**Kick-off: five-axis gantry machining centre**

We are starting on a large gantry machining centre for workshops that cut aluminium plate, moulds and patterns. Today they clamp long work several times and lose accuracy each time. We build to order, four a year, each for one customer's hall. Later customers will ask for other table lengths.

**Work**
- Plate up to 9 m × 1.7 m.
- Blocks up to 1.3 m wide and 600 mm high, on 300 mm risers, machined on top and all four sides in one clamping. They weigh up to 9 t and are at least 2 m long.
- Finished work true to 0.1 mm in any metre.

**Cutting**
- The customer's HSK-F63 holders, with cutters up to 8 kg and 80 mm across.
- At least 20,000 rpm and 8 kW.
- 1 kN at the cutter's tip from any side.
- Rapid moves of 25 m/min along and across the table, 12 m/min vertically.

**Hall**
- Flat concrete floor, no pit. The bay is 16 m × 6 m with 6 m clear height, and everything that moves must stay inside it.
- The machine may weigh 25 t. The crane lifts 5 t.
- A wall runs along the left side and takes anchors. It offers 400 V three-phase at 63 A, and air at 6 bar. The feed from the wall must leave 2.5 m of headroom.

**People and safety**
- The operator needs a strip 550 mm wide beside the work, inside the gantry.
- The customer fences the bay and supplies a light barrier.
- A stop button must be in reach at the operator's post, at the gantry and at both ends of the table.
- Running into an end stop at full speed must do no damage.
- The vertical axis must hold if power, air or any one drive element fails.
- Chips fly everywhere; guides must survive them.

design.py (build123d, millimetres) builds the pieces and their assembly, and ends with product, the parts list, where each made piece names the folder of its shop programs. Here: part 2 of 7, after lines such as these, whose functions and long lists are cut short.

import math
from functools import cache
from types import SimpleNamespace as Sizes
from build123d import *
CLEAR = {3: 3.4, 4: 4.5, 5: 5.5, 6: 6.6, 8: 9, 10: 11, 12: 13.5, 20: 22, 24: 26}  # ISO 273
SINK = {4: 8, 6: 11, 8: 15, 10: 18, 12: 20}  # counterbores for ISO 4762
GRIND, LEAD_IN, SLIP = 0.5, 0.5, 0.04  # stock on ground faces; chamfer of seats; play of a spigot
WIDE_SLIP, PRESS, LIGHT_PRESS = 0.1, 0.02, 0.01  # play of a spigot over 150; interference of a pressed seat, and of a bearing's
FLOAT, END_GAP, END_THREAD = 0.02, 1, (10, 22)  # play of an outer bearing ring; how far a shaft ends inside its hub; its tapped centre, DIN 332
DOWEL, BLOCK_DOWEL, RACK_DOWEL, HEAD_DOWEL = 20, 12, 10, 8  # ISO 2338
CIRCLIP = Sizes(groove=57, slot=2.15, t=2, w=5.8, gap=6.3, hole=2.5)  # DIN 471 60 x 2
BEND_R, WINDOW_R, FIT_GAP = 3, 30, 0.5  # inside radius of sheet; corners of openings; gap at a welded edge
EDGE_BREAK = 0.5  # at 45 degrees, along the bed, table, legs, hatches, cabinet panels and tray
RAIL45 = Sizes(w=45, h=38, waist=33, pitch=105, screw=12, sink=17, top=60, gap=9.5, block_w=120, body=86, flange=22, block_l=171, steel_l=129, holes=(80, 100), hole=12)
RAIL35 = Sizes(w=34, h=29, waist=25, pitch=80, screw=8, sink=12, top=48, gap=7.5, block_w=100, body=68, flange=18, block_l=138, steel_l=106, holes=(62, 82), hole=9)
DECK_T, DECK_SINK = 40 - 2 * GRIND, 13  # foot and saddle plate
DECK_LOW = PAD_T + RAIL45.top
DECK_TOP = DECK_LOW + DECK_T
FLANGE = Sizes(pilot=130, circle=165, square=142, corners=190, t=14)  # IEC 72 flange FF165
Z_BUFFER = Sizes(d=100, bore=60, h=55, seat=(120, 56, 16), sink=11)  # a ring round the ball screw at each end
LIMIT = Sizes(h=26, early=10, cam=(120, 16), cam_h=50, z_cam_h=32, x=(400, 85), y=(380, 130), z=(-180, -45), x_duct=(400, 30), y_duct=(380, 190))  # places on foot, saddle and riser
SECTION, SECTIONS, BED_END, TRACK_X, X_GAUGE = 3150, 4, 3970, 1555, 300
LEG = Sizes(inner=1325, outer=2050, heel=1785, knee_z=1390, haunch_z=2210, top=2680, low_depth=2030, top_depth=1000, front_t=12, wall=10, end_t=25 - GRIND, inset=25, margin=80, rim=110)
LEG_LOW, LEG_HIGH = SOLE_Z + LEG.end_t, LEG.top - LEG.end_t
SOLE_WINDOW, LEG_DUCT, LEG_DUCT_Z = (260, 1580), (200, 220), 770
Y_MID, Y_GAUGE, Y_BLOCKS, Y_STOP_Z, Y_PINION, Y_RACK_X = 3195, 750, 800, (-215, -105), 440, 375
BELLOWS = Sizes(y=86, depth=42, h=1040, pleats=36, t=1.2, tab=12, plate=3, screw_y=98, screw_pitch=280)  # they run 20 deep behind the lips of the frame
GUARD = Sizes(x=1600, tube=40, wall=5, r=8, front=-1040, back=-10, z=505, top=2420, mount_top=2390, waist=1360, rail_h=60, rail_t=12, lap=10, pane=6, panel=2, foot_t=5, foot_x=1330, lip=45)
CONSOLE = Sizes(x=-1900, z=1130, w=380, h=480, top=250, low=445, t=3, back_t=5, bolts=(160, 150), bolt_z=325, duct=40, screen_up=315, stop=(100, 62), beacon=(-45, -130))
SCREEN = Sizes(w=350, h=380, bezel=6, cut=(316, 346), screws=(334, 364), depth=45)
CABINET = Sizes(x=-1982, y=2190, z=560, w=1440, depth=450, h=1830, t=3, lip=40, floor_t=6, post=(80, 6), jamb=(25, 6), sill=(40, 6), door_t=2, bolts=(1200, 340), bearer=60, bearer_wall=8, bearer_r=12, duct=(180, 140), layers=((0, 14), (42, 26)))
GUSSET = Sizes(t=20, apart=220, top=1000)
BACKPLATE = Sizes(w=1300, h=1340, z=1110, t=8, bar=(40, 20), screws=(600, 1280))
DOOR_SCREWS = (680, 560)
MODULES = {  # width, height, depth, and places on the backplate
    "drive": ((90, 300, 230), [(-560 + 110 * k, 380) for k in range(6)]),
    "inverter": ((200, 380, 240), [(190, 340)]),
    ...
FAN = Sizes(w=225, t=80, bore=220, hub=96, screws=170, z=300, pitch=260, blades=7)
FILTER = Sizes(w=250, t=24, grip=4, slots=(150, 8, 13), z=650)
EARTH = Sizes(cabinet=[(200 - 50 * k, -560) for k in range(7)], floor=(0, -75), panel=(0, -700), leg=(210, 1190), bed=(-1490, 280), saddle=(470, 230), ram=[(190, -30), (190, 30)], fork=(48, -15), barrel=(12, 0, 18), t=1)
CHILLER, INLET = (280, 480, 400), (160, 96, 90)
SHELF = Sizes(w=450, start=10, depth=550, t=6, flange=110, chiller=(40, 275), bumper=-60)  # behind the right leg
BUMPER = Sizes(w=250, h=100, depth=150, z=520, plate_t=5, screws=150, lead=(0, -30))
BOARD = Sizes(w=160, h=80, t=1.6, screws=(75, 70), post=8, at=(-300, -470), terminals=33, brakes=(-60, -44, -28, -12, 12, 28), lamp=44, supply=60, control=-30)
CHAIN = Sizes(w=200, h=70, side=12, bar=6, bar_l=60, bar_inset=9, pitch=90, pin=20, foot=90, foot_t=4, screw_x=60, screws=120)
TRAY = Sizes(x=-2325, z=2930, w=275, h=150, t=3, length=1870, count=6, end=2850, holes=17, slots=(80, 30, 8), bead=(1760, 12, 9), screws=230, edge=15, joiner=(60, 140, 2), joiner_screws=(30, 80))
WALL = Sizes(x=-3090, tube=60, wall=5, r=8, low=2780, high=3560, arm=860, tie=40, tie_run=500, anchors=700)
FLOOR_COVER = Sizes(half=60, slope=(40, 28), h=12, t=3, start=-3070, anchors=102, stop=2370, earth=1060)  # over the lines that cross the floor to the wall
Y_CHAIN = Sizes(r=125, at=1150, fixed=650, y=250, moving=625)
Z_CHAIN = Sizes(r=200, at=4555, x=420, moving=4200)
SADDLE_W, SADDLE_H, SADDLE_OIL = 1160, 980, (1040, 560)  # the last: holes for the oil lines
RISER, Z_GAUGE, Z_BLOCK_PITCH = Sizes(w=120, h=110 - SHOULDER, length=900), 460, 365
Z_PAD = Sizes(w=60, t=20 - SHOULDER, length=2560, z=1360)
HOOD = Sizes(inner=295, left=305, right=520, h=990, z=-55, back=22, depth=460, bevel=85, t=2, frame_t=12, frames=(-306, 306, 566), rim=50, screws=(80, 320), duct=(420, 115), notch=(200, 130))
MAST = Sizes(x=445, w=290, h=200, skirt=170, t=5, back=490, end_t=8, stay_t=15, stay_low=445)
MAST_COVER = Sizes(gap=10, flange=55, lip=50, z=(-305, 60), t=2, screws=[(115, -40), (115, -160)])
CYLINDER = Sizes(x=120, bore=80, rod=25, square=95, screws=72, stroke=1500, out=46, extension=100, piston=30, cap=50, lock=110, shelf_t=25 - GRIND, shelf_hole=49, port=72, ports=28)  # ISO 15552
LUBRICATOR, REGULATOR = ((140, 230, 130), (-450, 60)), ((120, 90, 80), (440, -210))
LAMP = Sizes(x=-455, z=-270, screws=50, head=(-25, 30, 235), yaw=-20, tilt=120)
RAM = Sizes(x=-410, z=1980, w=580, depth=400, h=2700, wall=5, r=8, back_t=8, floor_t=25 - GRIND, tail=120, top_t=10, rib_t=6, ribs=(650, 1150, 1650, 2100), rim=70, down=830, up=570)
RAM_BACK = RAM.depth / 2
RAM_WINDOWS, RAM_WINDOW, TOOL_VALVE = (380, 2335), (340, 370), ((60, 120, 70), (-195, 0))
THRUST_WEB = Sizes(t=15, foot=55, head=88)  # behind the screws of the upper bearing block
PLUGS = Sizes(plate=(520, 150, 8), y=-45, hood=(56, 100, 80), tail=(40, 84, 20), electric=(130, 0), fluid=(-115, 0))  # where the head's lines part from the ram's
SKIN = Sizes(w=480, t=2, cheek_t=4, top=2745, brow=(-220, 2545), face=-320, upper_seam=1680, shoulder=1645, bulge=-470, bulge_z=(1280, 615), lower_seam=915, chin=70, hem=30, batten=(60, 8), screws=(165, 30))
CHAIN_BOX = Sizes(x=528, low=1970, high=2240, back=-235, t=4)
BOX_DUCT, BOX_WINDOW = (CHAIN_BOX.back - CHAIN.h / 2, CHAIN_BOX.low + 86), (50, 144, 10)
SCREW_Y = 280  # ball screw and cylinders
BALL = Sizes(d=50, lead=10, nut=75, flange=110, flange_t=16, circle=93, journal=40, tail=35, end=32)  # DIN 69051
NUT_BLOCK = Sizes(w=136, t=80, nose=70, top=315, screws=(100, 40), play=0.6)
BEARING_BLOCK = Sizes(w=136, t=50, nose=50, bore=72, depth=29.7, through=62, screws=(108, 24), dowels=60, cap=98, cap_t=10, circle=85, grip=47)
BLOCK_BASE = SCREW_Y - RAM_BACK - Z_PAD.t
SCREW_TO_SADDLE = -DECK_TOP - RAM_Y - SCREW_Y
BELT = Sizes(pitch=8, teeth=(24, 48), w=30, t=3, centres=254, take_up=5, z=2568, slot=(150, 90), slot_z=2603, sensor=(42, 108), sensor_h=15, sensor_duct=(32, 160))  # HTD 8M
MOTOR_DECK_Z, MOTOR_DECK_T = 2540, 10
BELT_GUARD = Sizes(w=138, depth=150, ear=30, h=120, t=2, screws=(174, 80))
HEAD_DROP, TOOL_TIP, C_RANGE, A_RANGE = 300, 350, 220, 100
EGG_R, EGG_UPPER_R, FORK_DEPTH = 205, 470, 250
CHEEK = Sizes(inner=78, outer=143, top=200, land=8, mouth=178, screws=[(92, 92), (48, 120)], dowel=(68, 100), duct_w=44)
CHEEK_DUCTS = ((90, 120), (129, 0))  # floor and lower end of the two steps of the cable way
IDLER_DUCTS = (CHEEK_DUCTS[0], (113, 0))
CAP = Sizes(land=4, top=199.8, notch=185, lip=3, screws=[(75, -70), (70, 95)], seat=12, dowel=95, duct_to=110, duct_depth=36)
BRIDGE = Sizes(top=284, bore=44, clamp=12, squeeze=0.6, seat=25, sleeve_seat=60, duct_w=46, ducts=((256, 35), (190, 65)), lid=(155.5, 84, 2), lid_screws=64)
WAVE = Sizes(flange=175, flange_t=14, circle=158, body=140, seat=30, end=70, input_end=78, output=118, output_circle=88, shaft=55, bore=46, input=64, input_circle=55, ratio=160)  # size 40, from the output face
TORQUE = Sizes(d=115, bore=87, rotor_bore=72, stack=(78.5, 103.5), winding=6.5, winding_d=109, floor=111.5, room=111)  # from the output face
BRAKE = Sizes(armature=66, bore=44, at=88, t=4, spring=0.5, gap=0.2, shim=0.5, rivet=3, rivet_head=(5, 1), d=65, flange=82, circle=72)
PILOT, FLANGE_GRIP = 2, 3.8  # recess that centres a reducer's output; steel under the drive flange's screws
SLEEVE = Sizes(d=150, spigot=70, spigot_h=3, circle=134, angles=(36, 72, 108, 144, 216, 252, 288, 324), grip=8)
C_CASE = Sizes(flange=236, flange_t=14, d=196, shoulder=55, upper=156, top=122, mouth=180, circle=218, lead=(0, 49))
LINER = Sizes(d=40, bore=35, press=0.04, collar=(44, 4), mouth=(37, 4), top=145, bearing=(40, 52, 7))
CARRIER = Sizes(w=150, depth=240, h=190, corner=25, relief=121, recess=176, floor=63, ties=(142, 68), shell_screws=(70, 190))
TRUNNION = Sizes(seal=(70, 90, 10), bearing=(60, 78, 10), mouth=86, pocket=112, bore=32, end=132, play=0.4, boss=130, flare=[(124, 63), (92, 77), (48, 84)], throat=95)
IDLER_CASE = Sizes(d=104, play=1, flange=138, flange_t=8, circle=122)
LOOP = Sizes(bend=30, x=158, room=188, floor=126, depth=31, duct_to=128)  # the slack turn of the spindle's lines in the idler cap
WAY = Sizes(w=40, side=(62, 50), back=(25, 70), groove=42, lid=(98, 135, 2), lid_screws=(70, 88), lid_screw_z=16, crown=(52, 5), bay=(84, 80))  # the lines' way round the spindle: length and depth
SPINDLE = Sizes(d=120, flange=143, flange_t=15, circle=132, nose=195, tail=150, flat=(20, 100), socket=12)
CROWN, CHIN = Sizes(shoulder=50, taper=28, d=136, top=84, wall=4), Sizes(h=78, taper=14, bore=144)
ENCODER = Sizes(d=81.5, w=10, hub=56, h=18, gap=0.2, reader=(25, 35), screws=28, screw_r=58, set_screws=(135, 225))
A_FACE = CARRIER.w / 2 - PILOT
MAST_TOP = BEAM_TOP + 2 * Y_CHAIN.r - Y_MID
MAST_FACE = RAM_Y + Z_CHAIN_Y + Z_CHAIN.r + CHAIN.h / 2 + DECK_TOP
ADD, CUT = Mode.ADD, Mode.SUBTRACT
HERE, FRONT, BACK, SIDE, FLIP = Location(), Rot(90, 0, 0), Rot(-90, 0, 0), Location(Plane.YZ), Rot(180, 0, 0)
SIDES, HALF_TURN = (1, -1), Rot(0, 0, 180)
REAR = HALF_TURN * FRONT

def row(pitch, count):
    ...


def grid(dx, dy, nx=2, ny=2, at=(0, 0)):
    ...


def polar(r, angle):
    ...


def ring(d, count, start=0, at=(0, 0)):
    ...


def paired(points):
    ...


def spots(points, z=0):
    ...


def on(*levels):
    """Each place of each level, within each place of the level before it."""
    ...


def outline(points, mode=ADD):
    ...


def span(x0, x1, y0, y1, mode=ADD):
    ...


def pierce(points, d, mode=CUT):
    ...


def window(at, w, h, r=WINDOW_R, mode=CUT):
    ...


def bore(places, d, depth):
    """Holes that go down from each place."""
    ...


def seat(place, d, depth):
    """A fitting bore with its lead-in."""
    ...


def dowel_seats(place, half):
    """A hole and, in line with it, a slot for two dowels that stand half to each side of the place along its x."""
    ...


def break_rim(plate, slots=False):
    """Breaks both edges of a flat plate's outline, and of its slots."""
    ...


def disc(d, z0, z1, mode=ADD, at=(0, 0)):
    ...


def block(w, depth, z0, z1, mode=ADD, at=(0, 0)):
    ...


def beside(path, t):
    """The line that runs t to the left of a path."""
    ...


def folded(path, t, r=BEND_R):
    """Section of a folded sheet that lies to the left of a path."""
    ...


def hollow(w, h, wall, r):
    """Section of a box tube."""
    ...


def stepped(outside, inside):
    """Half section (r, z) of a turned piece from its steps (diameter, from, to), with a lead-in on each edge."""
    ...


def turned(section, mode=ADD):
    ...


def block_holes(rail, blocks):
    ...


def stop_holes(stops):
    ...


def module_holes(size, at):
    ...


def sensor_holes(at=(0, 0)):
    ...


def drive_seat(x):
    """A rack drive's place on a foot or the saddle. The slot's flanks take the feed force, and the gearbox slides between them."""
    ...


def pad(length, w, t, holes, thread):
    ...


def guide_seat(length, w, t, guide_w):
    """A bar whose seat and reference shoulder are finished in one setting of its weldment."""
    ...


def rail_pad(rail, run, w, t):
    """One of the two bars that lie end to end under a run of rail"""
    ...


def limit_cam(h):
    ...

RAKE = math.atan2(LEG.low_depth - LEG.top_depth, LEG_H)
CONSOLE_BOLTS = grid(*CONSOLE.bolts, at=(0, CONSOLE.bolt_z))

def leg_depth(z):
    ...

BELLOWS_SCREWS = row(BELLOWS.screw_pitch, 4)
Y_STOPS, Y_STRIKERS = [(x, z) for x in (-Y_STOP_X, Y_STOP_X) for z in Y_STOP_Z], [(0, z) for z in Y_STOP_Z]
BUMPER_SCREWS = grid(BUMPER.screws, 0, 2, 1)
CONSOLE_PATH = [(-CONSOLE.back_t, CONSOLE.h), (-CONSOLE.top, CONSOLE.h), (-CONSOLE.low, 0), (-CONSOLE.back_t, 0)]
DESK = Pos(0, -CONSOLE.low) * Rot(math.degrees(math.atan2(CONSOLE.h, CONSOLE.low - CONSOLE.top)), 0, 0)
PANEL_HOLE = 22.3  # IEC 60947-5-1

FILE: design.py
def make_console_shell():
    with BuildPart() as shell:
        extrude(Plane.YZ * folded(CONSOLE_PATH, CONSOLE.t), CONSOLE.w / 2, both=True)
        with BuildSketch(Plane(DESK)):
            window((0, CONSOLE.screen_up), *SCREEN.cut, 3, mode=ADD)
            pierce(grid(*SCREEN.screws, at=(0, CONSOLE.screen_up)), 3, mode=ADD)
            pierce([CONSOLE.stop], PANEL_HOLE, mode=ADD)
        extrude(amount=-CONSOLE.t, mode=CUT)
        bore([Pos(*CONSOLE.beacon, CONSOLE.h)], PANEL_HOLE, CONSOLE.t)
    return shell.part


def make_console_side():
    with BuildPart() as side:
        with BuildSketch() as face:
            outline(beside(CONSOLE_PATH, CONSOLE.t))
            fillet(face.vertices().sort_by(Axis.X)[:2], BEND_R)
        extrude(amount=CONSOLE.t)
    return side.part


def make_console_back():
    with BuildPart() as back:
        with BuildSketch():
            span(-CONSOLE.w / 2, CONSOLE.w / 2, 0, CONSOLE.h)
            pierce(CONSOLE_BOLTS, CLEAR[8])
            pierce([(0, CONSOLE.bolt_z)], CONSOLE.duct)
        extrude(amount=CONSOLE.back_t)
    return back.part


# ---- Cabinet: from the middle of its front wall, on the floor plate
DOOR_X = row(CABINET.w / 2, 2)
DOOR_HOLES = grid(*DOOR_SCREWS, 2, 4)
DOOR = (CABINET.w / 2 - 10, CABINET.h - 10)
SILL_L = (CABINET.w - CABINET.post[0]) / 2 - CABINET.lip
JAMB_X = row(CABINET.w / 2 + DOOR_SCREWS[0], 2)
ISOLATOR, (ISOLATOR_AT,) = MODULES["isolator"]
HANDLE = (ISOLATOR_AT[0] + DOOR_X[0], BACKPLATE.z + ISOLATOR_AT[1] - CABINET.h / 2)
FANS = [Pos(CABINET.t - CABINET.w / 2, CABINET.depth / 2, FAN.z + z) * SIDE for z in row(FAN.pitch, 2)]
FAN_MOUTHS, FAN_SCREWS = on(FANS, Pos(0, 0, -CABINET.t) * FLIP), grid(FAN.screws, FAN.screws)
CABINET_DUCT = (-TRACK_X - CABINET.x, LEG_DUCT_Z - CABINET.z)
BOARD_HOLES = grid(*BOARD.screws, 3, 2)
SHELF_BUMPER = Pos(LEG.inner + BUMPER.w / 2 - TRACK_X, SHELF.depth + SHELF.t, SHELF.bumper) * REAR


def make_cabinet_gusset():
    shelf, top = CABINET.z - CABINET.floor_t - CABINET.bearer - LEG_LOW, GUSSET.top - LEG_LOW
    wall = lambda z: leg_depth(z) - LEG.inset + LEG.wall / math.cos(RAKE) - CABINET.y
    with BuildPart() as gusset:
        with BuildSketch():
            outline([(wall(0), 0), (CABINET.depth, 0), (CABINET.depth, shelf), (0, shelf), (0, top), (wall(top), top)])
        extrude(amount=GUSSET.t)
    return gusset.part


def make_chiller_shelf():
    with BuildPart() as shelf:
        extrude(Plane.YZ * folded([(SHELF.start, 0), (SHELF.depth, 0), (SHELF.depth, -SHELF.flange)], SHELF.t, GUARD.r), SHELF.w / 2, both=True)
        bore(spots(module_holes(CHILLER, SHELF.chiller), SHELF.t), 5, SHELF.t)
        bore(on(SHELF_BUMPER, spots(BUMPER_SCREWS)), CLEAR[6], SHELF.t)
        bore(on(SHELF_BUMPER, spots([BUMPER.lead])), CLEAR[12], SHELF.t)
    return shelf.part


def make_cabinet_bearer():
    with BuildPart() as tube:
        extrude(Plane.YZ * hollow(CABINET.bearer, CABINET.bearer, CABINET.bearer_wall, CABINET.bearer_r), CABINET.w / 2, both=True)
        bore(spots(grid(CABINET.bolts[0] / 2, 0, 3, 1), CABINET.bearer / 2), 8, CABINET.bearer_wall)
    return tube.part


def make_cabinet_floor():
    with BuildPart() as floor:
        with BuildSketch():
            RectangleRounded(CABINET.w, CABINET.depth, BEND_R + CABINET.t)
            pierce(grid(CABINET.bolts[0] / 2, CABINET.bolts[1], 3, 2), CLEAR[8])
            pierce([EARTH.floor], 6)
        extrude(amount=CABINET.floor_t)
    return floor.part


def make_cabinet_roof():
    with BuildPart() as roof:
        block(CABINET.w, CABINET.depth, 0, CABINET.t)
        fillet(roof.edges().filter_by(Axis.Z), BEND_R + CABINET.t)
    return roof.part


def make_cabinet_shell():
    x, y = CABINET.w / 2, CABINET.depth
    with BuildPart() as shell:
        extrude(folded([(CABINET.lip - x, y), (-x, y), (-x, 0), (x, 0), (x, y), (x - CABINET.lip, y)], CABINET.t), CABINET.h)
        with BuildSketch(Plane.XZ):
            window(CABINET_DUCT, *CABINET.duct, mode=ADD)
        extrude(amount=-CABINET.t, mode=CUT)
        bore(FAN_MOUTHS, FAN.bore, CABINET.t)
        bore(on(FAN_MOUTHS, spots(FAN_SCREWS)), CLEAR[4], CABINET.t)
        bore([Pos(u, y, CABINET.h / 2 + v) * BACK for u in JAMB_X for v in row(DOOR_SCREWS[1], 4)], CLEAR[6], CABINET.t)
    return shell.part


def make_cabinet_post():
    return pad(CABINET.h, *CABINET.post, grid(DOOR_SCREWS[1], CABINET.w / 2 - DOOR_SCREWS[0], 4, 2), 6)


def make_cabinet_jamb():
    return pad(CABINET.h, *CABINET.jamb, grid(DOOR_SCREWS[1], 0, 4, 1), 6)


def make_cabinet_sill():
    with BuildPart() as sill:
        block(SILL_L, CABINET.sill[0], 0, CABINET.sill[1])
    return sill.part


def make_cabinet_panel():
    with BuildPart() as panel:
        with BuildSketch():
            RectangleRounded(*DOOR, 8)
            pierce([*DOOR_HOLES, EARTH.panel], CLEAR[6])
            with Locations((0, FILTER.z)):
                pierce([(0, 0)], FAN.bore)
                pierce(FAN_SCREWS, CLEAR[4])
        extrude(amount=CABINET.door_t)
        break_rim(panel)
    return panel.part


def make_switch_panel():
    with BuildPart() as panel:
        add(make_cabinet_panel())
        bore(spots([HANDLE], CABINET.door_t), PANEL_HOLE, CABINET.door_t)
    return panel.part


def make_backplate_bar():
    return pad(BACKPLATE.w, *BACKPLATE.bar, grid(BACKPLATE.screws[0], 0, 3, 1), 8)


def make_backplate():
    with BuildPart() as plate:
        with BuildSketch():
            RectangleRounded(BACKPLATE.w, BACKPLATE.h, 8)
            pierce(grid(*BACKPLATE.screws, 3, 2), CLEAR[8])
            pierce([p for size, places in MODULES.values() for at in places for p in module_holes(size, at)], 5)
            pierce(EARTH.cabinet, 6)
            with Locations(BOARD.at):
                pierce(BOARD_HOLES, 3)
        extrude(amount=BACKPLATE.t)
    return plate.part


def make_brake_board():
    return pad(BOARD.w, BOARD.h, BOARD.t, BOARD_HOLES, 3.2)


# ---- Wall tray
TRAY_HOLES = grid(TRAY.length / TRAY.holes, CHAIN.screws, TRAY.holes, 2)
TRAY_SCREWS = grid(TRAY.length - 2 * TRAY.edge, TRAY.screws)
ARM_X = WALL.x + WALL.tube + WALL.arm / 2


def make_tray():
    half, (length, w, h) = TRAY.w / 2, TRAY.bead
    with BuildPart() as tray:
        extrude(Plane.YZ * folded([(-half, TRAY.h), (-half, 0), (half, 0), (half, TRAY.h)], TRAY.t), TRAY.length / 2, both=True)
        chamfer(tray.edges().filter_by(Axis.X).group_by(Axis.Z)[-1], EDGE_BREAK)
        for side in on([HERE, HALF_TURN], Pos(0, half, TRAY.h / 2) * FRONT):
            for z, mode in ((TRAY.t, ADD), (0, CUT)):
                with BuildSketch(Plane(side).offset(z)):
                    RectangleRounded(length + 2 * h, w + 2 * h, BEND_R + h)
                extrude(amount=h, taper=45, mode=mode)
        with BuildSketch():
            pierce(TRAY_HOLES, CLEAR[8], mode=ADD)
            pierce(TRAY_SCREWS, CLEAR[5], mode=ADD)
            with GridLocations(2 * TRAY.length / TRAY.holes, 0, TRAY.slots[2], 1):
                SlotOverall(*TRAY.slots[:2], rotation=90)
        extrude(amount=TRAY.t, mode=CUT)
        bore([Pos(x, -half, TRAY.h / 2 + z) * FRONT for x, z in grid(TRAY.length - TRAY.joiner_screws[0], TRAY.joiner_screws[1])], CLEAR[6], TRAY.t)
    return tray.part


def make_tray_joiner():
    return pad(*TRAY.joiner, grid(*TRAY.joiner_screws), CLEAR[6])


def floor_cover(length, count):
    (low, high), half, h = FLOOR_COVER.slope, FLOOR_COVER.half, FLOOR_COVER.h
    with BuildPart() as cover:
        extrude(Plane.YZ * folded([(-half, 0), (-low, 0), (-high, h), (high, h), (low, 0), (half, 0)], FLOOR_COVER.t), length / 2, both=True)
        bore(spots(grid((length - 100) / (count - 1), FLOOR_COVER.anchors, count, 2), FLOOR_COVER.t), CLEAR[6], FLOOR_COVER.t)  # for floor anchors
    return cover.part


def make_stop_cable_cover():
    return floor_cover(FLOOR_COVER.stop, 4)


def make_earth_cable_cover():
    return floor_cover(FLOOR_COVER.earth, 2)


def make_wall_post():
    with BuildPart() as post:
        extrude(hollow(WALL.tube, WALL.tube, WALL.wall, WALL.r), (WALL.high - WALL.low) / 2, both=True)
        bore([Pos(WALL.tube / 2, 0, z) * SIDE for z in row(WALL.anchors, 2)], CLEAR[12], WALL.tube)  # for wall anchors
    return post.part


def make_wall_arm():
    with BuildPart() as arm:
        extrude(Plane.YZ * hollow(WALL.tube, WALL.tube, WALL.wall, WALL.r), WALL.arm / 2, both=True)
        bore(spots(grid(TRAY.screws, 2 * TRAY.edge, at=(TRAY.x - ARM_X, 0)), WALL.tube / 2), 5, WALL.wall)
    return arm.part


def make_wall_tie():
    half = WALL.tie_run / math.sqrt(2)
    with BuildPart() as tie:
        extrude(Plane.YZ * hollow(WALL.tie, WALL.tie, GUARD.wall, GUARD.r), half + WALL.tie, both=True)
        for side in (1, -1):
            split(bisect_by=Plane((side * half, 0, 0), z_dir=(-side, 1, 0)))
        bore([Pos(0, -WALL.tie / 2) * FRONT], CLEAR[6], GUARD.wall)  # vent
    return tie.part


# ---- Saddle
SADDLE_BLOCKS = grid(Y_BLOCKS, Y_GAUGE)
NUT_BLOCK_SCREWS = grid(*NUT_BLOCK.screws, at=(0, NUT_BLOCK.top - NUT_BLOCK.t / 2))
BUFFER_SEAT = stepped([(Z_BUFFER.seat[0], 0, Z_BUFFER.seat[2])], [(Z_BUFFER.seat[1], 0, Z_BUFFER.seat[2])])
HOOD_FRONT = HOOD.back + HOOD.depth
Z_BLOCKS = grid(Z_BLOCK_PITCH, 0, 3, 1)


def make_saddle_plate():
    with BuildPart() as plate:
        with BuildSketch():
            RectangleRounded(SADDLE_W, SADDLE_H, 20)
            pierce(stop_holes(Y_STRIKERS), 12)
            pierce([*NUT_BLOCK_SCREWS, LIMIT.y_duct], CLEAR[12])
            pierce(grid(*SADDLE_OIL), CLEAR[6])
        extrude(amount=DECK_T)
        with Locations(*spots(block_holes(RAIL45, SADDLE_BLOCKS), DECK_T)):
            CounterBoreHole(CLEAR[12] / 2, SINK[12] / 2, DECK_SINK)
        drive_seat(Y_PINION)
        bore(on(spots(sensor_holes(LIMIT.y)), FLIP), 5, 14)
        bore(spots(module_holes(*LUBRICATOR) + module_holes(*REGULATOR), DECK_T), 5, 14)
        bore(spots([EARTH.saddle], DECK_T), 6, 16)
        bore([Pos(side * SADDLE_W / 2, z, BELLOWS.screw_y - DECK_LOW) * Rot(0, 90 * side, 0) for side in (1, -1) for z in BELLOWS_SCREWS], 6, 16)
    return plate.part


def make_saddle_riser():
    with BuildPart() as riser:
        add(guide_seat(RISER.length, RISER.w, RISER.h, RAIL35.block_w))
        bore(spots(block_holes(RAIL35, Z_BLOCKS), RISER.h), 8, 20)
        bore(spots(sensor_holes(LIMIT.z), RISER.h), 5, 14)
    return riser.part


def make_cylinder_shelf():
    """Its face is ground square to the Z guides. The cylinder's screws and the rod's nut are tightened with the ram at the top, where the rod has found its line."""
    with BuildPart() as shelf:
        with BuildSketch():
            span(-CYLINDER.square / 2, CYLINDER.square / 2, -CYLINDER.square / 2, SCREW_TO_SADDLE)
            pierce([(0, 0)], CYLINDER.shelf_hole)
            pierce(grid(CYLINDER.screws, CYLINDER.screws), CLEAR[10])
            pierce(grid(CYLINDER.ports, 0, 2, 1, (0, CYLINDER.port)), CLEAR[12])
        extrude(amount=CYLINDER.shelf_t)
    return shelf.part


def make_nut_block():
    """The ball nut floats in its bore, and is screwed tight where the screw has centred it, with the ram near the top."""
    with BuildPart() as nut:
        with BuildSketch():
            span(-NUT_BLOCK.w / 2, NUT_BLOCK.w / 2, -NUT_BLOCK.nose, SCREW_TO_SADDLE)
        extrude(amount=-NUT_BLOCK.t)
        seat(HERE, BALL.nut + NUT_BLOCK.play, NUT_BLOCK.t)
        bore(spots(ring(BALL.circle, 6)), 10, 24)
        bore([Pos(x, SCREW_TO_SADDLE, z - NUT_BLOCK.top) * BACK for x, z in NUT_BLOCK_SCREWS], 12, 30)
    return nut.part


def make_buffer_seat():
    """It lies on the ball nut's flange and sinks the screws' heads, so that the buffer has its whole stroke."""
    with BuildPart() as collar:
        turned(BUFFER_SEAT)
        with Locations(*spots(ring(BALL.circle, 6), Z_BUFFER.seat[2])):
            CounterBoreHole(CLEAR[10] / 2, SINK[10] / 2, Z_BUFFER.sink)
    return collar.part


def make_cover_frame():
    half, nose, root = HOOD.h / 2 - HOOD.t, HOOD.t + 1 - HOOD_FRONT, HOOD.rim - SADDLE_H / 2 - HOOD.z
    with BuildPart() as frame:
        with BuildSketch():
            outline([(0, root), (0, half), (nose + HOOD.bevel, half), (nose, half - HOOD.bevel), (nose, HOOD.bevel - half), (nose + HOOD.bevel, -half), (-HOOD.back, -half), (-HOOD.back, root)])
            window((nose / 2, HOOD.rim / 2), -nose - 2 * HOOD.rim, 2 * half - 3 * HOOD.rim, HOOD.bevel)
        extrude(amount=HOOD.frame_t)
        bore([Pos(-y, side * half, HOOD.frame_t / 2) * Rot(-90 * side, 0, 0) for side in (1, -1) for y in HOOD.screws], 6, 18)
    return frame.part


def skirt(edge, start, end, mitres):
    """Bevel and wall of a saddle cover, folded up from an edge whose y points outward. mitres: 1 at each end that meets another skirt."""
    t, setback = HOOD.t, (BEND_R + HOOD.t) * math.tan(math.pi / 8)
    hinge = Pos(0, 0, t + BEND_R)
    flange, reach = HERE, 0
    ends = lambda out: (start - mitres[0] * (out - FIT_GAP), end + mitres[1] * (out - FIT_GAP))
    for length in (HOOD.bevel * math.sqrt(2) - 2 * setback, HOOD.depth - HOOD.bevel - setback):
        with BuildSketch(Plane(edge * flange * FRONT)) as bend:
            span(*ends(reach), 0, t)
        revolve(bend.sketch, Axis.X.located(edge * flange * hinge), 45)
        flange = flange * hinge * Rot(45, 0, 0) * hinge.inverse()
        near, reach = ((flange * Pos(0, s, t)).position.Y for s in (0, length))
        with BuildSketch(Plane(edge * flange)) as flat:
            outline([(ends(near)[0], 0), (ends(near)[1], 0), (ends(reach)[1], length), (ends(reach)[0], length)])
        extrude(flat.sketch, t)
        flange = flange * Pos(0, length)


def saddle_cover(w, frames):
    """The front lies on z = 0, and the side towards the ram is open at x = 0."""
    inset = HOOD.bevel + (BEND_R + HOOD.t) * math.tan(math.pi / 8)
    x, y = w - inset, HOOD.h / 2 - inset
    with BuildPart() as cover:
        block(x, 2 * y, 0, HOOD.t, at=(x / 2, 0))
        skirt(Pos(0, y), 0, x, (0, 1))
        skirt(Pos(x, 0) * Rot(0, 0, -90), -y, y, (1, 1))
        skirt(Pos(0, -y) * Rot(0, 0, 180), -x, 0, (1, 0))
        bore([Pos(abs(at) - HOOD.inner, side * HOOD.h / 2, HOOD_FRONT - s) * Rot(-90 * side, 0, 0) for at in frames for side in (1, -1) for s in HOOD.screws], CLEAR[6], HOOD.t)
    return cover.part


def make_left_saddle_cover():
    lamp = Pos(-LAMP.x - HOOD.inner, LAMP.z - HOOD.z, HOOD.t)
    with BuildPart() as cover:
        add(saddle_cover(HOOD.left, HOOD.frames[:1]))
        bore(on(lamp, spots(grid(LAMP.screws, 0, 2, 1))), CLEAR[6], HOOD.t)
        bore([lamp], CLEAR[12], HOOD.t)
    return cover.part


def make_right_saddle_cover():
    """The cables' notch is open to the back, so that the cover comes off with them in place."""
    w, depth = HOOD.notch
    with BuildPart() as cover:
        add(saddle_cover(HOOD.right, HOOD.frames[1:]))
        with BuildSketch(Plane.XZ.offset(HOOD.h / 2)) as notch:
            with Locations((HOOD.duct[0] - HOOD.inner, HOOD.depth)):
                Rectangle(w, 2 * depth)
            chamfer(notch.vertices(), 15)
        extrude(amount=-HOOD.t, mode=CUT)
    return cover.part


def make_mast_stay():
    half, corner = MAST.w / 2 - MAST.t, 2 * MAST.t
    with BuildPart() as stay:
        with BuildSketch() as face:
            span(-half, half, MAST.stay_low - MAST_TOP, -MAST.t)
            chamfer(face.vertices().group_by(Axis.Y)[-1], corner)
            window((Z_CHAIN.x - MAST.x, -150), 190, 70, 15)
        extrude(amount=MAST.stay_t)
    return stay.part


def make_mast_hood():
    half, chain = MAST.w / 2, Y_CHAIN.y + DECK_TOP
    with BuildPart() as hood:
        extrude(Plane.XZ.offset(-MAST.back) * folded([(half, -MAST.skirt), (half, 0), (-half, 0), (-half, -MAST.skirt)], MAST.t, GUARD.r), MAST.back - MAST_FACE - MAST.end_t)
        with BuildSketch():
            window((Z_CHAIN.x - MAST.x, chain), 180, 190, 10, mode=ADD)
            pierce(grid(0, CHAIN.screws, 1, 2, (Y_CHAIN.moving - CHAIN.screw_x - MAST.x, chain)), CLEAR[8], mode=ADD)
        extrude(amount=-MAST.t, mode=CUT)
    return hood.part


def make_mast_end():
    with BuildPart() as end:
        with BuildSketch():
            span(-MAST.w / 2, MAST.w / 2, -MAST.h, 0)
            window((Z_CHAIN.x - MAST.x, -145), 170, 70, 15)
            pierce(grid(CHAIN.screws, 0, 2, 1, (Z_CHAIN.x - MAST.x, -CHAIN.screw_x)), 8)
            pierce(MAST_COVER.screws, 6)
        extrude(amount=MAST.end_t)
    return end.part


def make_mast_cover():
    """It shuts in the lines between the saddle's cover and the Z chain."""
    c = MAST_COVER
    left, right = (Z_CHAIN.x - MAST.x + x for x in row(CHAIN.w + 2 * c.gap, 2))
    front = -CHAIN.h - c.gap
    with BuildPart() as cover:
        extrude(Plane.XY.offset(c.z[0]) * folded([(right + c.flange, 0), (right, 0), (right, front), (left, front), (left, front + c.lip)], c.t), c.z[1] - c.z[0])
        bore(on(FRONT, spots(c.screws, c.t)), CLEAR[6], c.t)
    return cover.part


# ---- Ram
UPPER_SKIN = [(RAM_BACK, SKIN.top), (SKIN.brow[0], SKIN.top), (SKIN.face, SKIN.brow[1]), (SKIN.face, SKIN.upper_seam + FIT_GAP)]
MIDDLE_SKIN = [(SKIN.face, SKIN.upper_seam), (SKIN.face, SKIN.shoulder), (SKIN.bulge, SKIN.bulge_z[0]), (SKIN.bulge, SKIN.lower_seam + FIT_GAP)]
LOWER_SKIN = [(SKIN.bulge, SKIN.lower_seam), (SKIN.bulge, SKIN.bulge_z[1]), (-RAM_BACK - SKIN.t, SKIN.chin), (-RAM_BACK - SKIN.t, SKIN.hem)]
BATTENS = [Pos(0, RAM_BACK - SKIN.batten[0], SKIN.top), Pos(0, SKIN.face, SKIN.upper_seam) * FRONT, Pos(0, SKIN.bulge, SKIN.lower_seam) * FRONT]
HEM_SCREWS = [Pos(x, -RAM_BACK - SKIN.t, (SKIN.hem + SKIN.chin) / 2) * FRONT for x in row(SKIN.screws[0], 3)]
SKIN_SCREWS = on(BATTENS, spots(grid(*SKIN.screws, 3, 2))) + HEM_SCREWS
RAM_DRAINS = grid(RAM.w - 2 * RAM.rim, RAM.depth - 2 * RAM.rim)
MOTOR_Y = SCREW_Y - BELT.centres
BELT_MID = BELT.z + BELT.w / 2
TOP_RIB = RAM.ribs[-1] + RAM.rib_t
PLUG_Z = TOP_RIB + PLUGS.plate[2]
BLOCK_DOWELS = grid(BEARING_BLOCK.dowels, 0, 2, 1)
BEARING_CAP = stepped([(BEARING_BLOCK.cap, 0, BEARING_BLOCK.cap_t)], [(BEARING_BLOCK.through, 0, BEARING_BLOCK.cap_t)])


def make_ram_tube():
    x, y = RAM.w / 2, RAM_BACK - RAM.back_t
    with BuildPart() as tube:
        extrude(Plane.XY.offset(RAM.floor_t) * folded([(-x, y), (-x, -RAM_BACK), (x, -RAM_BACK), (x, y)], RAM.wall, RAM.r), RAM.h - RAM.top_t - RAM.floor_t)
        with BuildSketch(Plane.XZ.offset(RAM_BACK)):
            for z in RAM_WINDOWS:
                window((0, z), *RAM_WINDOW, mode=ADD)
        extrude(amount=-RAM.wall, mode=CUT)
        bore(HEM_SCREWS, 6, SKIN.t + RAM.wall)
    return tube.part


def make_ram_back():
    with BuildPart() as back:
        with BuildSketch():
            span(-RAM.w / 2, RAM.w / 2, RAM.floor_t, RAM.h - RAM.top_t)
            window((0, BELT.slot_z), *BELT.slot, 8)  # high enough to lift the belt off the screw's pulley
            pierce(grid(*BELT_GUARD.screws, at=(0, BELT.slot_z)), 6)
        extrude(amount=RAM.back_t)
    return back.part


def ram_room():
    with BuildSketch() as room:
        span(RAM.wall - RAM.w / 2, RAM.w / 2 - RAM.wall, RAM.wall - RAM_BACK, RAM_BACK - RAM.back_t)
        chamfer(room.vertices(), 2 * RAM.r)
    return room.sketch


def make_ram_rib():
    with BuildPart() as rib:
        with BuildSketch():
            add(ram_room())
            window((0, 0), RAM.w - 2 * RAM.rim, RAM.depth - 2 * RAM.rim, RAM.rim)
        extrude(amount=RAM.rib_t)
    return rib.part


def make_motor_deck():
    with BuildPart() as deck:
        with BuildSketch():
            add(ram_room())
            with Locations((0, MOTOR_Y)):  # slots, to tension the belt
                SlotCenterToCenter(BELT.take_up, FLANGE.pilot + 1, rotation=90, mode=CUT)
                with Locations(*ring(FLANGE.circle, 4, 45)):
                    SlotCenterToCenter(BELT.take_up, CLEAR[10], rotation=90, mode=CUT)
            pierce(sensor_holes(BELT.sensor), 5)
            pierce([BELT.sensor_duct], CLEAR[10])
        extrude(amount=MOTOR_DECK_T)
    return deck.part


def make_thrust_web():
    """Two of them lead the moment of the ball screw's thrust from the ram's back into the motor deck and the top rib."""
    with BuildPart() as web:
        with BuildSketch():
            outline([(0, TOP_RIB), (0, MOTOR_DECK_Z), (-THRUST_WEB.head, MOTOR_DECK_Z), (-THRUST_WEB.head, (TOP_RIB + MOTOR_DECK_Z) / 2), (-THRUST_WEB.foot, TOP_RIB)])
        extrude(amount=THRUST_WEB.t)
    return web.part


def make_plug_plate():
    with BuildPart() as plate:
        with BuildSketch():
            Rectangle(*PLUGS.plate[:2])
            for at in (PLUGS.electric, PLUGS.fluid):
                window(at, *(size + 4 for size in PLUGS.tail[:2]), 3)
                pierce(module_holes(PLUGS.hood, at), 5)
            pierce(module_holes(*TOOL_VALVE), 5)
            pierce(EARTH.ram, 6)
        extrude(amount=PLUGS.plate[2])
    return plate.part


def make_ram_floor():
    with BuildPart() as floor:
        with BuildSketch() as face:
            span(-RAM.w / 2, RAM.w / 2, -RAM_BACK, RAM_BACK + RAM.tail)
            fillet(face.vertices(), RAM.r + RAM.wall)
            pierce(ring(C_CASE.circle, 12, 15), CLEAR[8])
            pierce(paired([(CYLINDER.x, SCREW_Y)]), 21)
            pierce(RAM_DRAINS, CLEAR[6])
        extrude(amount=RAM.floor_t)
        seat(FLIP, C_CASE.d, RAM.floor_t)
    return floor.part


def make_ram_top():
    with BuildPart() as top:
        with BuildSketch():
            RectangleRounded(RAM.w, RAM.depth, RAM.r + RAM.wall)
            window((0, 0), RAM.w - 2 * RAM.rim, RAM.depth - 2 * RAM.rim)
        extrude(amount=RAM.top_t)
    return top.part


def make_z_rail_pad():
    """The two shoulders are ground to the gauge measured on the saddle's risers, so that the ram enters carriages that are already tight."""
    return rail_pad(RAIL35, Z_PAD.length, Z_PAD.w, Z_PAD.t)


def make_z_limit_cam():
    return limit_cam(LIMIT.z_cam_h)


def make_bearing_pad():
    with BuildPart() as bar:
        add(pad(BEARING_BLOCK.w, Z_PAD.w, Z_PAD.t, grid(*BEARING_BLOCK.screws), 10))
        bore(spots(BLOCK_DOWELS, Z_PAD.t), BLOCK_DOWEL, Z_PAD.t)
    return bar.part


def make_bearing_block():
    b = BEARING_BLOCK
    with BuildPart() as housing:
        with BuildSketch():
            span(-b.w / 2, b.w / 2, -BLOCK_BASE, b.nose)
            pierce([(0, 0)], b.through)
        extrude(amount=b.t)
        seat(Pos(0, 0, b.t), b.bore + FLOAT, b.depth)  # the cap nips the pair of thrust bearings; the tail bearing slides
        bore(on(Pos(0, -BLOCK_BASE, b.t / 2) * FRONT, spots(BLOCK_DOWELS)), BLOCK_DOWEL, 16)
        bore(spots(ring(b.circle, 4, 45), b.t), 6, 16)
        bore([Pos(x, b.nose, b.t / 2 + z) * BACK for x, z in grid(*b.screws)], CLEAR[10], b.nose + BLOCK_BASE)
        bore([Pos(x, b.nose, b.t / 2 + z) * BACK for x, z in grid(*b.screws)], SINK[10], b.nose + BLOCK_BASE - b.grip)
    return housing.part


def make_bearing_cap():
    with BuildPart() as cap:
        turned(BEARING_CAP)
        bore(spots(ring(BEARING_BLOCK.circle, 4, 45), BEARING_BLOCK.cap_t), CLEAR[6], BEARING_BLOCK.cap_t)
    return cap.part


def make_belt_guard():
    x, y, ear = BELT_GUARD.w / 2 - BELT_GUARD.t, BELT_GUARD.depth, BELT_GUARD.w / 2 + BELT_GUARD.ear
    with BuildPart() as guard:
        extrude(folded([(-ear, 0), (-x, 0), (-x, y), (x, y), (x, 0), (ear, 0)], BELT_GUARD.t), BELT_GUARD.h / 2, both=True)
        bore(on(FRONT, spots(grid(*BELT_GUARD.screws))), CLEAR[6], BELT_GUARD.t)
    return guard.part


def make_cover_cheek():
    edge = beside(UPPER_SKIN[:3] + MIDDLE_SKIN[1:3] + LOWER_SKIN[1:3], SKIN.t + FIT_GAP)
    tip = Vector(edge[-1]) + (Vector(edge[-2]) - Vector(edge[-1])).normalized() * 15
    with BuildPart() as cheek:
        with BuildSketch():
            outline([*edge[:-1], (tip.X, tip.Y), (-RAM_BACK, tip.Y), (-RAM_BACK, RAM.h), (RAM_BACK, RAM.h)])
        extrude(amount=SKIN.cheek_t)
    return cheek.part


def make_chain_cheek():
    with BuildPart() as cheek:
        add(make_cover_cheek())
        with BuildSketch():
            window(BOX_DUCT, *BOX_WINDOW, mode=ADD)
        extrude(amount=SKIN.cheek_t, mode=CUT)
    return cheek.part


def make_cover_batten():
    return pad(SKIN.w - 2 * SKIN.cheek_t, *SKIN.batten, grid(*SKIN.screws, 3, 2), 6)


def ram_cover(path):
    with BuildPart() as cover:
        extrude(Plane.YZ * folded(path, SKIN.t), SKIN.w / 2, both=True)
        bore(SKIN_SCREWS, CLEAR[6], SKIN.t)
    return cover.part


def make_upper_ram_cover():
    return ram_cover(UPPER_SKIN)


def make_middle_ram_cover():
    return ram_cover(MIDDLE_SKIN)


def make_lower_ram_cover():
    return ram_cover(LOWER_SKIN)


def make_chain_box_front():
    w, depth = CHAIN_BOX.x - SKIN.w / 2, CHAIN_BOX.back + CHAIN_BOX.t - SKIN.face
    with BuildPart() as front:
        extrude(folded([(0, 0), (w, 0), (w, depth)], CHAIN_BOX.t, CHAIN_BOX.t), CHAIN_BOX.high - CHAIN_BOX.low)
    return front.part


def make_chain_box_back():
    t, w, depth = CHAIN_BOX.t, CHAIN_BOX.x - SKIN.w / 2, CHAIN_BOX.back + CHAIN_BOX.t - SKIN.face
    screws = grid(CHAIN.screws, 0, 2, 1, (Z_CHAIN.x - SKIN.w / 2, Z_CHAIN.moving - CHAIN.screw_x - RAM.z - CHAIN_BOX.low))
    with BuildPart() as back:
        extrude(Plane.YZ * folded([(2 * t, 0), (depth, 0), (depth, CHAIN_BOX.high - CHAIN_BOX.low)], t, t), w - t)
        bore([Pos(x, depth, z) * BACK for x, z in screws], CLEAR[8], t)
    return back.part


# ---- Head. Cheeks and caps: z outward along the A axis, y up. Turned pieces: z from the reducer's output face.
SLEEVE_LOW = BRIDGE.top - HEAD_DROP
HUB_SEAT, HUB_WEB, HUB_FACE = WAVE.input_end + BRAKE.shim, WAVE.input_end + 4, BRAKE.at - BRAKE.spring
ROTOR = (TORQUE.stack[0] - 2, TORQUE.stack[1] + 2)
SEAL_END = TRUNNION.mouth + TRUNNION.seal[2]
BEARING_END = SEAL_END + TRUNNION.bearing[2]
CIRCLIP_GROOVE = (CIRCLIP.groove, BEARING_END, BEARING_END + CIRCLIP.slot)
DUCT_ROOF = CHEEK.top + BRIDGE.ducts[1][1]
LINER_LOW, LINER_BEARING = SLEEVE_LOW - SLEEVE.spigot_h, C_CASE.top - LINER.bearing[2]
IDLER_SEAT = TRUNNION.pocket - IDLER_CASE.flange_t

C_HOUSING = stepped([(C_CASE.flange, -C_CASE.flange_t, 0), (C_CASE.d - WIDE_SLIP, 0, C_CASE.shoulder), (C_CASE.upper, C_CASE.shoulder, C_CASE.top)],
                    [(C_CASE.mouth, -C_CASE.flange_t, -PILOT), (WAVE.flange + 2, -PILOT, WAVE.seat), (WAVE.body, WAVE.seat, WAVE.end + 1), (TORQUE.d, WAVE.end + 1, TORQUE.stack[1]),
                     (TORQUE.room, TORQUE.stack[1], TORQUE.floor), (WAVE.bore, TORQUE.floor, LINER_BEARING), (LINER.bearing[1] + FLOAT, LINER_BEARING, C_CASE.top)])
C_SLEEVE = stepped([(SLEEVE.spigot - SLIP, LINER_LOW, SLEEVE_LOW), (SLEEVE.d, SLEEVE_LOW, PILOT)], [(LINER.d, LINER_LOW, 0), (WAVE.output, 0, PILOT)])
CABLE_LINER = stepped([(LINER.d + LINER.press, LINER_LOW, 0), (LINER.collar[0], 0, LINER.collar[1]), (LINER.d + LIGHT_PRESS, LINER.collar[1], LINER.top)],
                      [(LINER.bore, LINER_LOW, LINER.top - LINER.mouth[1]), (LINER.mouth[0], LINER.top)])
ROTOR_HUB = stepped([(TORQUE.rotor_bore + 6, ROTOR[0] - 3, ROTOR[0]), (TORQUE.rotor_bore - SLIP, *ROTOR)],
                    [(WAVE.input, ROTOR[0] - 3, HUB_SEAT), (BRAKE.bore - 1, HUB_SEAT, HUB_FACE), (BRAKE.armature + 1, HUB_FACE, ROTOR[1])])
DRIVE_FLANGE = stepped([(CARRIER.recess - WIDE_SLIP, CARRIER.floor - A_FACE, PILOT)], [(WAVE.bore, CARRIER.floor - A_FACE, 0), (WAVE.output, 0, PILOT)])
TRUNNION_SECTION = stepped([(CARRIER.recess - TRUNNION.play, CARRIER.floor, CARRIER.w / 2), (TRUNNION.boss, CARRIER.w / 2, TRUNNION.mouth - 1), (TRUNNION.seal[0], TRUNNION.mouth - 1, SEAL_END),
                            (TRUNNION.bearing[0] + LIGHT_PRESS, SEAL_END, TRUNNION.pocket + LEAD_IN), (LINER.d + LIGHT_PRESS, TRUNNION.pocket + LEAD_IN, TRUNNION.end)],
                           [*TRUNNION.flare, (TRUNNION.bore, TRUNNION.throat, TRUNNION.end)])
IDLER_HOUSING = stepped([(IDLER_CASE.d, TRUNNION.mouth, IDLER_SEAT), (IDLER_CASE.flange, IDLER_SEAT, TRUNNION.pocket)], [(TRUNNION.seal[1], TRUNNION.mouth, SEAL_END), (TRUNNION.bearing[1] + FLOAT, SEAL_END, TRUNNION.pocket)])
SLEEVE_SCREWS = [polar(SLEEVE.circle / 2, a) for a in SLEEVE.angles]
CHEEK_SCREWS = [(side * x, y) for side in (1, -1) for y, x in paired(CHEEK.screws)]
CHEEK_DOWELS = [(side * x, y) for side in (1, -1) for y, x in paired([CHEEK.dowel])]
READER_SCREWS = grid(0, ENCODER.screws, 1, 2, (ENCODER.screw_r, 0))
BRAKE_SCREWS = ring(BRAKE.circle, 4, 45)
SPRING_SCREWS, SPRING_RIVETS = ring(WAVE.input_circle, 3, 30), ring(WAVE.input_circle, 3, 90)
SET_SCREWS = [Rot(0, 0, angle) * Pos(ENCODER.hub / 2, 0, (ENCODER.w + ENCODER.h) / 2) * SIDE for angle in ENCODER.set_screws]
READER_UP, IDLER_SCREWS = Rot(0, 0, 90), ring(IDLER_CASE.circle, 6)
CARRIER_BACK, WAY_SCREWS = Pos(0, CARRIER.depth / 2) * REAR, grid(*WAY.lid_screws, at=(0, WAY.lid_screw_z))
BRAKE_SEAT = TORQUE.floor + 6
SHELL_GRIP, SHELL_SINK = 8, 13


def egg_radius(z):
    """The head's radius at a height over the A axis."""
    r = EGG_UPPER_R if z > 0 else EGG_R
    return EGG_R - r + math.sqrt(r * r - z * z)


@cache
def egg():
    """The head's outer body, about y."""
    with BuildPart() as body:
        with BuildSketch():
            with BuildLine():
                RadiusArc((0, -EGG_R), (EGG_R, 0), -EGG_R)
                RadiusArc((EGG_R, 0), (egg_radius(BRIDGE.top), BRIDGE.top), -EGG_UPPER_R)
                Polyline((egg_radius(BRIDGE.top), BRIDGE.top), (0, BRIDGE.top), (0, -EGG_R))
            make_face()
        revolve(axis=Axis.Y)
    return body.part


def egg_slice(z0, z1, land, top):
    """A slice of the egg with flats in front and behind, and a square land at its rim."""
    with BuildPart() as piece:
        add(egg())
        split(bisect_by=Plane.XY.offset(z0 + land))
        extrude(piece.faces().filter_by(Plane.XY)[0], land, dir=(0, 0, -1))
        block(FORK_DEPTH, top + EGG_R, z0, z1, Mode.INTERSECT, (0, (top - EGG_R) / 2))
    return piece.part


def fork_cheek(ducts):
    with BuildPart() as cheek:
        add(egg_slice(CHEEK.inner, CHEEK.outer, CHEEK.land, CHEEK.top))
        for floor, start in ducts:
            with BuildSketch(Plane.XY.offset(floor)):
                SlotCenterPoint((0, CHEEK.top), (0, start), CHEEK.duct_w)
            extrude(amount=CHEEK.outer, mode=CUT)
        bore([Pos(x, CHEEK.top, z) * BACK for x, z in paired(CHEEK.screws)], 10, 28)
        bore([Pos(x, CHEEK.top, z) * BACK for x, z in paired([CHEEK.dowel])], HEAD_DOWEL, 14)
        bore(spots(paired(CAP.screws), CHEEK.outer), 6, 20)
    return cheek.part


def make_drive_cheek():
    with BuildPart() as cheek:
        add(fork_cheek(CHEEK_DUCTS))
        bore(spots(paired([(CAP.dowel, 0)]), CHEEK.outer), HEAD_DOWEL, 14)
        seat(Pos(0, 0, CHEEK.inner) * FLIP, CHEEK.mouth, A_FACE + WAVE.seat - CHEEK.inner)
        seat(Pos(0, 0, A_FACE + WAVE.seat) * FLIP, WAVE.body, WAVE.end - WAVE.seat)
        bore(on(spots(ring(WAVE.circle, 12, 15), A_FACE + WAVE.seat), FLIP), 6, 18)
    return cheek.part


def make_idler_cheek():
    with BuildPart() as cheek:
        add(fork_cheek(IDLER_DUCTS))
        seat(Pos(0, 0, CHEEK.inner) * FLIP, CHEEK.mouth, TRUNNION.mouth - CHEEK.inner)
        for d, floor in ((IDLER_CASE.d + IDLER_CASE.play, CHEEK.inner), (WAVE.body, IDLER_SEAT), (LOOP.room, LOOP.floor)):
            disc(d, floor, CHEEK.outer, CUT)
        bore(spots(IDLER_SCREWS, IDLER_SEAT), 6, IDLER_SEAT - TRUNNION.mouth)
    return cheek.part


def make_idler_housing():
    """It floats in the cheek until the fork is bolted up, and is screwed tight where its bearing has found the A axis."""
    with BuildPart() as housing:
        turned(IDLER_HOUSING)
        bore(spots(IDLER_SCREWS, TRUNNION.pocket), CLEAR[6], IDLER_CASE.flange_t)
        bore(on(READER_UP, spots(READER_SCREWS, TRUNNION.pocket)), 3, IDLER_CASE.flange_t)
    return housing.part


def fork_cap(duct_to, duct_depth):
    with BuildPart() as cap:
        add(egg_slice(CHEEK.outer, EGG_R + 1, CAP.land, CAP.top))
        block(FORK_DEPTH, 2 * (CHEEK.top - CAP.notch), CHEEK.outer + CAP.lip, EGG_R, CUT, (0, CHEEK.top))  # the lip that is left shuts the cheek's cable way
        with BuildSketch(Plane.XY.offset(CHEEK.outer)):
            SlotCenterPoint((0, duct_to / 2), (0, 0), CHEEK.duct_w)
        extrude(amount=duct_depth, mode=CUT)
        bore(spots(paired(CAP.screws), EGG_R), CLEAR[6], EGG_R)
        bore(spots(paired(CAP.screws), EGG_R), SINK[6], EGG_R - CHEEK.outer - CAP.seat)
    return cap.part


def make_cheek_cap():
    joint = Pos(0, 0, CHEEK.outer) * FLIP
    with BuildPart() as cap:
        add(fork_cap(CAP.duct_to, CAP.duct_depth))
        seat(joint, TORQUE.d, TORQUE.stack[1] - WAVE.end)
        bore([joint], TORQUE.room, TORQUE.floor - WAVE.end)
        bore(spots(BRAKE_SCREWS, EGG_R), CLEAR[4], EGG_R)
        bore(spots(BRAKE_SCREWS, EGG_R), SINK[4], EGG_R - A_FACE - BRAKE_SEAT)
        dowel_seats(joint, CAP.dowel)
    return cap.part


def make_idler_cap():
    with BuildPart() as cap:
        add(fork_cap(LOOP.duct_to, LOOP.depth))
        disc(LOOP.room, CHEEK.outer, CHEEK.outer + LOOP.depth, CUT)
    return cap.part


def make_fork_bridge():
    under = Pos(0, 0, CHEEK.top) * FLIP
    h = BRIDGE.top - CHEEK.top
    with BuildPart() as bridge:
        add(egg(), rotation=(90, 0, 0))
        split(bisect_by=Plane.XY.offset(CHEEK.top))
        bore([under], BRIDGE.bore, h)
        seat(Pos(0, 0, BRIDGE.top), SLEEVE.spigot, SLEEVE.spigot_h + 1)
        for length, depth in BRIDGE.ducts:
            with BuildSketch(Plane.XY.offset(CHEEK.top)):
                SlotOverall(length, BRIDGE.duct_w)
            extrude(amount=depth, mode=CUT)
        with Locations(*spots(CHEEK_SCREWS, BRIDGE.top)):
            CounterBoreHole(CLEAR[10] / 2, SINK[10] / 2, h - BRIDGE.seat)
        with Locations(*on(under, spots(SLEEVE_SCREWS))):
            CounterBoreHole(CLEAR[8] / 2, SINK[8] / 2, BRIDGE.sleeve_seat)
        for side in SIDES:
            dowel_seats(under * Pos(side * CHEEK.dowel[1], 0) * Rot(0, 0, 90), CHEEK.dowel[0])
        bore(on(under, spots(grid(0, BRIDGE.lid_screws, 1, 2))), 4, 12)
        bore([Pos(*EARTH.fork, DUCT_ROOF) * FLIP], 6, 14)
    return bridge.part


def make_duct_lid():
    return pad(*BRIDGE.lid, grid(0, BRIDGE.lid_screws, 1, 2), CLEAR[4])


def make_c_housing():
    with BuildPart() as housing:
        turned(C_HOUSING)
        bore(spots(ring(C_CASE.circle, 12, 15)), 8, C_CASE.flange_t)
        bore(on(spots(ring(WAVE.circle, 12, 15), WAVE.seat), FLIP), 6, 18)
        bore(spots(BRAKE_SCREWS, C_CASE.top), CLEAR[4], C_CASE.top - TORQUE.floor)
        bore(spots(BRAKE_SCREWS, C_CASE.top), SINK[4], C_CASE.top - BRAKE_SEAT)
        bore(spots([C_CASE.lead], C_CASE.top), CLEAR[10], C_CASE.top - TORQUE.floor)
        bore(spots(READER_SCREWS, C_CASE.top), 3, 10)
    return housing.part


def make_c_sleeve():
    with BuildPart() as sleeve:
        turned(C_SLEEVE)
        with Locations(*on(spots(ring(WAVE.output_circle, 12), SLEEVE_LOW), FLIP)):
            CounterBoreHole(CLEAR[6] / 2, SINK[6] / 2, -SLEEVE_LOW - SLEEVE.grip)
        bore(spots(SLEEVE_SCREWS, PILOT), 8, PILOT - SLEEVE_LOW)
    return sleeve.part


def make_cable_liner():
    """The hollow shaft of C's encoder: pressed into the sleeve up to its collar, and guided by a bearing just under the ring."""
    with BuildPart() as liner:
        turned(CABLE_LINER)
    return liner.part


def make_rotor_hub():
    with BuildPart() as hub:
        turned(ROTOR_HUB)
        with Locations(*spots(ring(WAVE.input_circle, 6), HUB_FACE)):
            CounterBoreHole(CLEAR[4] / 2, SINK[4] / 2, HUB_FACE - HUB_WEB)
        bore(spots(SPRING_SCREWS, HUB_FACE), 3, HUB_FACE - HUB_SEAT)
        bore(spots(SPRING_RIVETS, HUB_FACE), CLEAR[5], HUB_FACE - HUB_SEAT)  # room for the heads of the armature's rivets
    return hub.part


def make_brake_shim():
    """It lies under the rotor hub, and is chosen from sheets of 0.3 to 0.8 to give the brake an air gap of 0.15 to 0.3."""
    with BuildPart() as shim:
        add(make_ring(WAVE.input - FIT_GAP, WAVE.bore, BRAKE.shim))
        bore(spots(ring(WAVE.input_circle, 6), BRAKE.shim), CLEAR[4], BRAKE.shim)
    return shim.part


def make_drive_flange():
    with BuildPart() as flange:
        turned(DRIVE_FLANGE)
        with Locations(*on(spots(ring(WAVE.output_circle, 12), CARRIER.floor - A_FACE), FLIP)):
            CounterBoreHole(CLEAR[6] / 2, SINK[6] / 2, A_FACE - CARRIER.floor - FLANGE_GRIP)
        bore(spots(grid(*CARRIER.ties), PILOT), 8, CARRIER.w / 2 - CARRIER.floor)
    return flange.part


def make_trunnion():
    """It has play in the carrier, and is clocked true to the reducer's bearing before the tie screws are tightened."""
    groove = make_ring(TRUNNION.seal[0], CIRCLIP.groove, CIRCLIP.slot)
    with BuildPart() as trunnion:
        turned(TRUNNION_SECTION)
        with Locations((0, 0, BEARING_END)):
            add(groove, mode=CUT)
        bore(spots(grid(*CARRIER.ties), CARRIER.w / 2), CLEAR[8], CARRIER.w / 2 - CARRIER.floor)
    return trunnion.part


def carrier_section(taper=0):
    """The carrier's eight-sided section; taper draws its front and back in."""
    with BuildSketch() as section:
        Rectangle(CARRIER.w, CARRIER.depth - 2 * taper)
        chamfer(section.vertices(), CARRIER.corner)
    return section.sketch


def make_spindle_carrier():
    with BuildPart() as carrier:
        extrude(carrier_section(), CARRIER.h / 2, both=True)
        for end, d in zip(on([HERE, FLIP], Pos(0, 0, CARRIER.h / 2)), (CARRIER.relief, SPINDLE.d)):
            seat(end, d, CARRIER.h / 2)
            bore(on(end, spots(grid(*CARRIER.shell_screws))), 6, 18)
        bore(on(FLIP, spots(ring(SPINDLE.circle, 6, 30), CARRIER.h / 2)), 6, 22)
        for side in (1, -1):
            seat(Rot(0, 90 * side, 0) * Pos(0, 0, CARRIER.w / 2), CARRIER.recess, CARRIER.w / 2 - CARRIER.floor)
        bore(on(SIDE, spots(grid(*CARRIER.ties), CARRIER.floor)), CLEAR[8], 2 * CARRIER.floor)
        ways = ((Plane.ZY.offset(CARRIER.w / 2), (0, WAY.side[0]), WAY.side[1]), (Plane(CARRIER_BACK), (WAY.back[0], 0), WAY.back[1]), (Plane(CARRIER_BACK), (0, CARRIER.h / 2), WAY.groove))
        for face, (u, v), depth in ways:
            with BuildSketch(face):
                SlotCenterPoint((u / 2, v / 2), (0, 0), WAY.w)
            extrude(amount=-depth, mode=CUT)
        bore(on(CARRIER_BACK, spots(WAY_SCREWS)), 4, 12)
    return carrier.part


def make_carrier_lid():
    w, h, t = WAY.lid
    with BuildPart() as lid:
        with BuildSketch():
            window((0, (CARRIER.h - h) / 2), w, h, 3, ADD)
            pierce(WAY_SCREWS, CLEAR[4])
        extrude(amount=t)
    return lid.part


def make_carrier_crown():
    """With A at 90 degrees it comes off, and the spindle's plugs and unions lie open."""
    w, wall = WAY.crown
    with BuildPart() as crown:
        loft([carrier_section(), Plane.XY.offset(CROWN.shoulder) * carrier_section(CROWN.taper)], ruled=True)
        disc(CROWN.d, 0, CROWN.top)
        fillet(crown.edges().group_by(Axis.Z)[-1], 3 * CROWN.wall)
        disc(SPINDLE.d + CROWN.wall, 0, CROWN.top - 2 * CROWN.wall, CUT)
        with BuildSketch(Plane.YZ):
            outline([(0, 0), (CARRIER.depth / 2 - wall, 0), (CARRIER.depth / 2 - CROWN.taper - wall / 2, CROWN.shoulder - wall), (0, CROWN.shoulder - wall)])
        extrude(amount=w / 2, both=True, mode=CUT)
        block(*WAY.bay, 0, CROWN.shoulder - wall, CUT, (0, WAY.bay[1] / 2))
        with Locations(*spots(grid(*CARRIER.shell_screws), CROWN.top)):
            CounterBoreHole(CLEAR[6] / 2, SHELL_SINK / 2, CROWN.top - SHELL_GRIP)
    return crown.part


def make_carrier_chin():
    with BuildPart() as chin:
        loft([Plane.XY.offset(z) * carrier_section(taper) for z, taper in ((0, 0), (CHIN.h - CHIN.taper, 0), (CHIN.h, CHIN.taper))], ruled=True)
        disc(CHIN.bore, 0, 2 * SPINDLE.flange_t, CUT)
        disc(SPINDLE.d + 1, 0, CHIN.h, CUT)
        with Locations(*spots(grid(*CARRIER.shell_screws), CHIN.h)):
            CounterBoreHole(CLEAR[6] / 2, SHELL_SINK / 2, CHIN.h - SHELL_GRIP)
    return chin.part


# ---- Standard parts
def shank(d, length):
    turned([(0, 0), (0, -length), (d * 0.42, -length), (d / 2, d * 0.08 - length), (d / 2, 0)])


def hexagon(flats, z0, z1, mode=ADD):
    with BuildSketch(Plane.XY.offset(z0)) as face:
        RegularPolygon(flats / 2, 6, major_radius=False)
    extrude(face.sketch, z1 - z0, mode=mode)
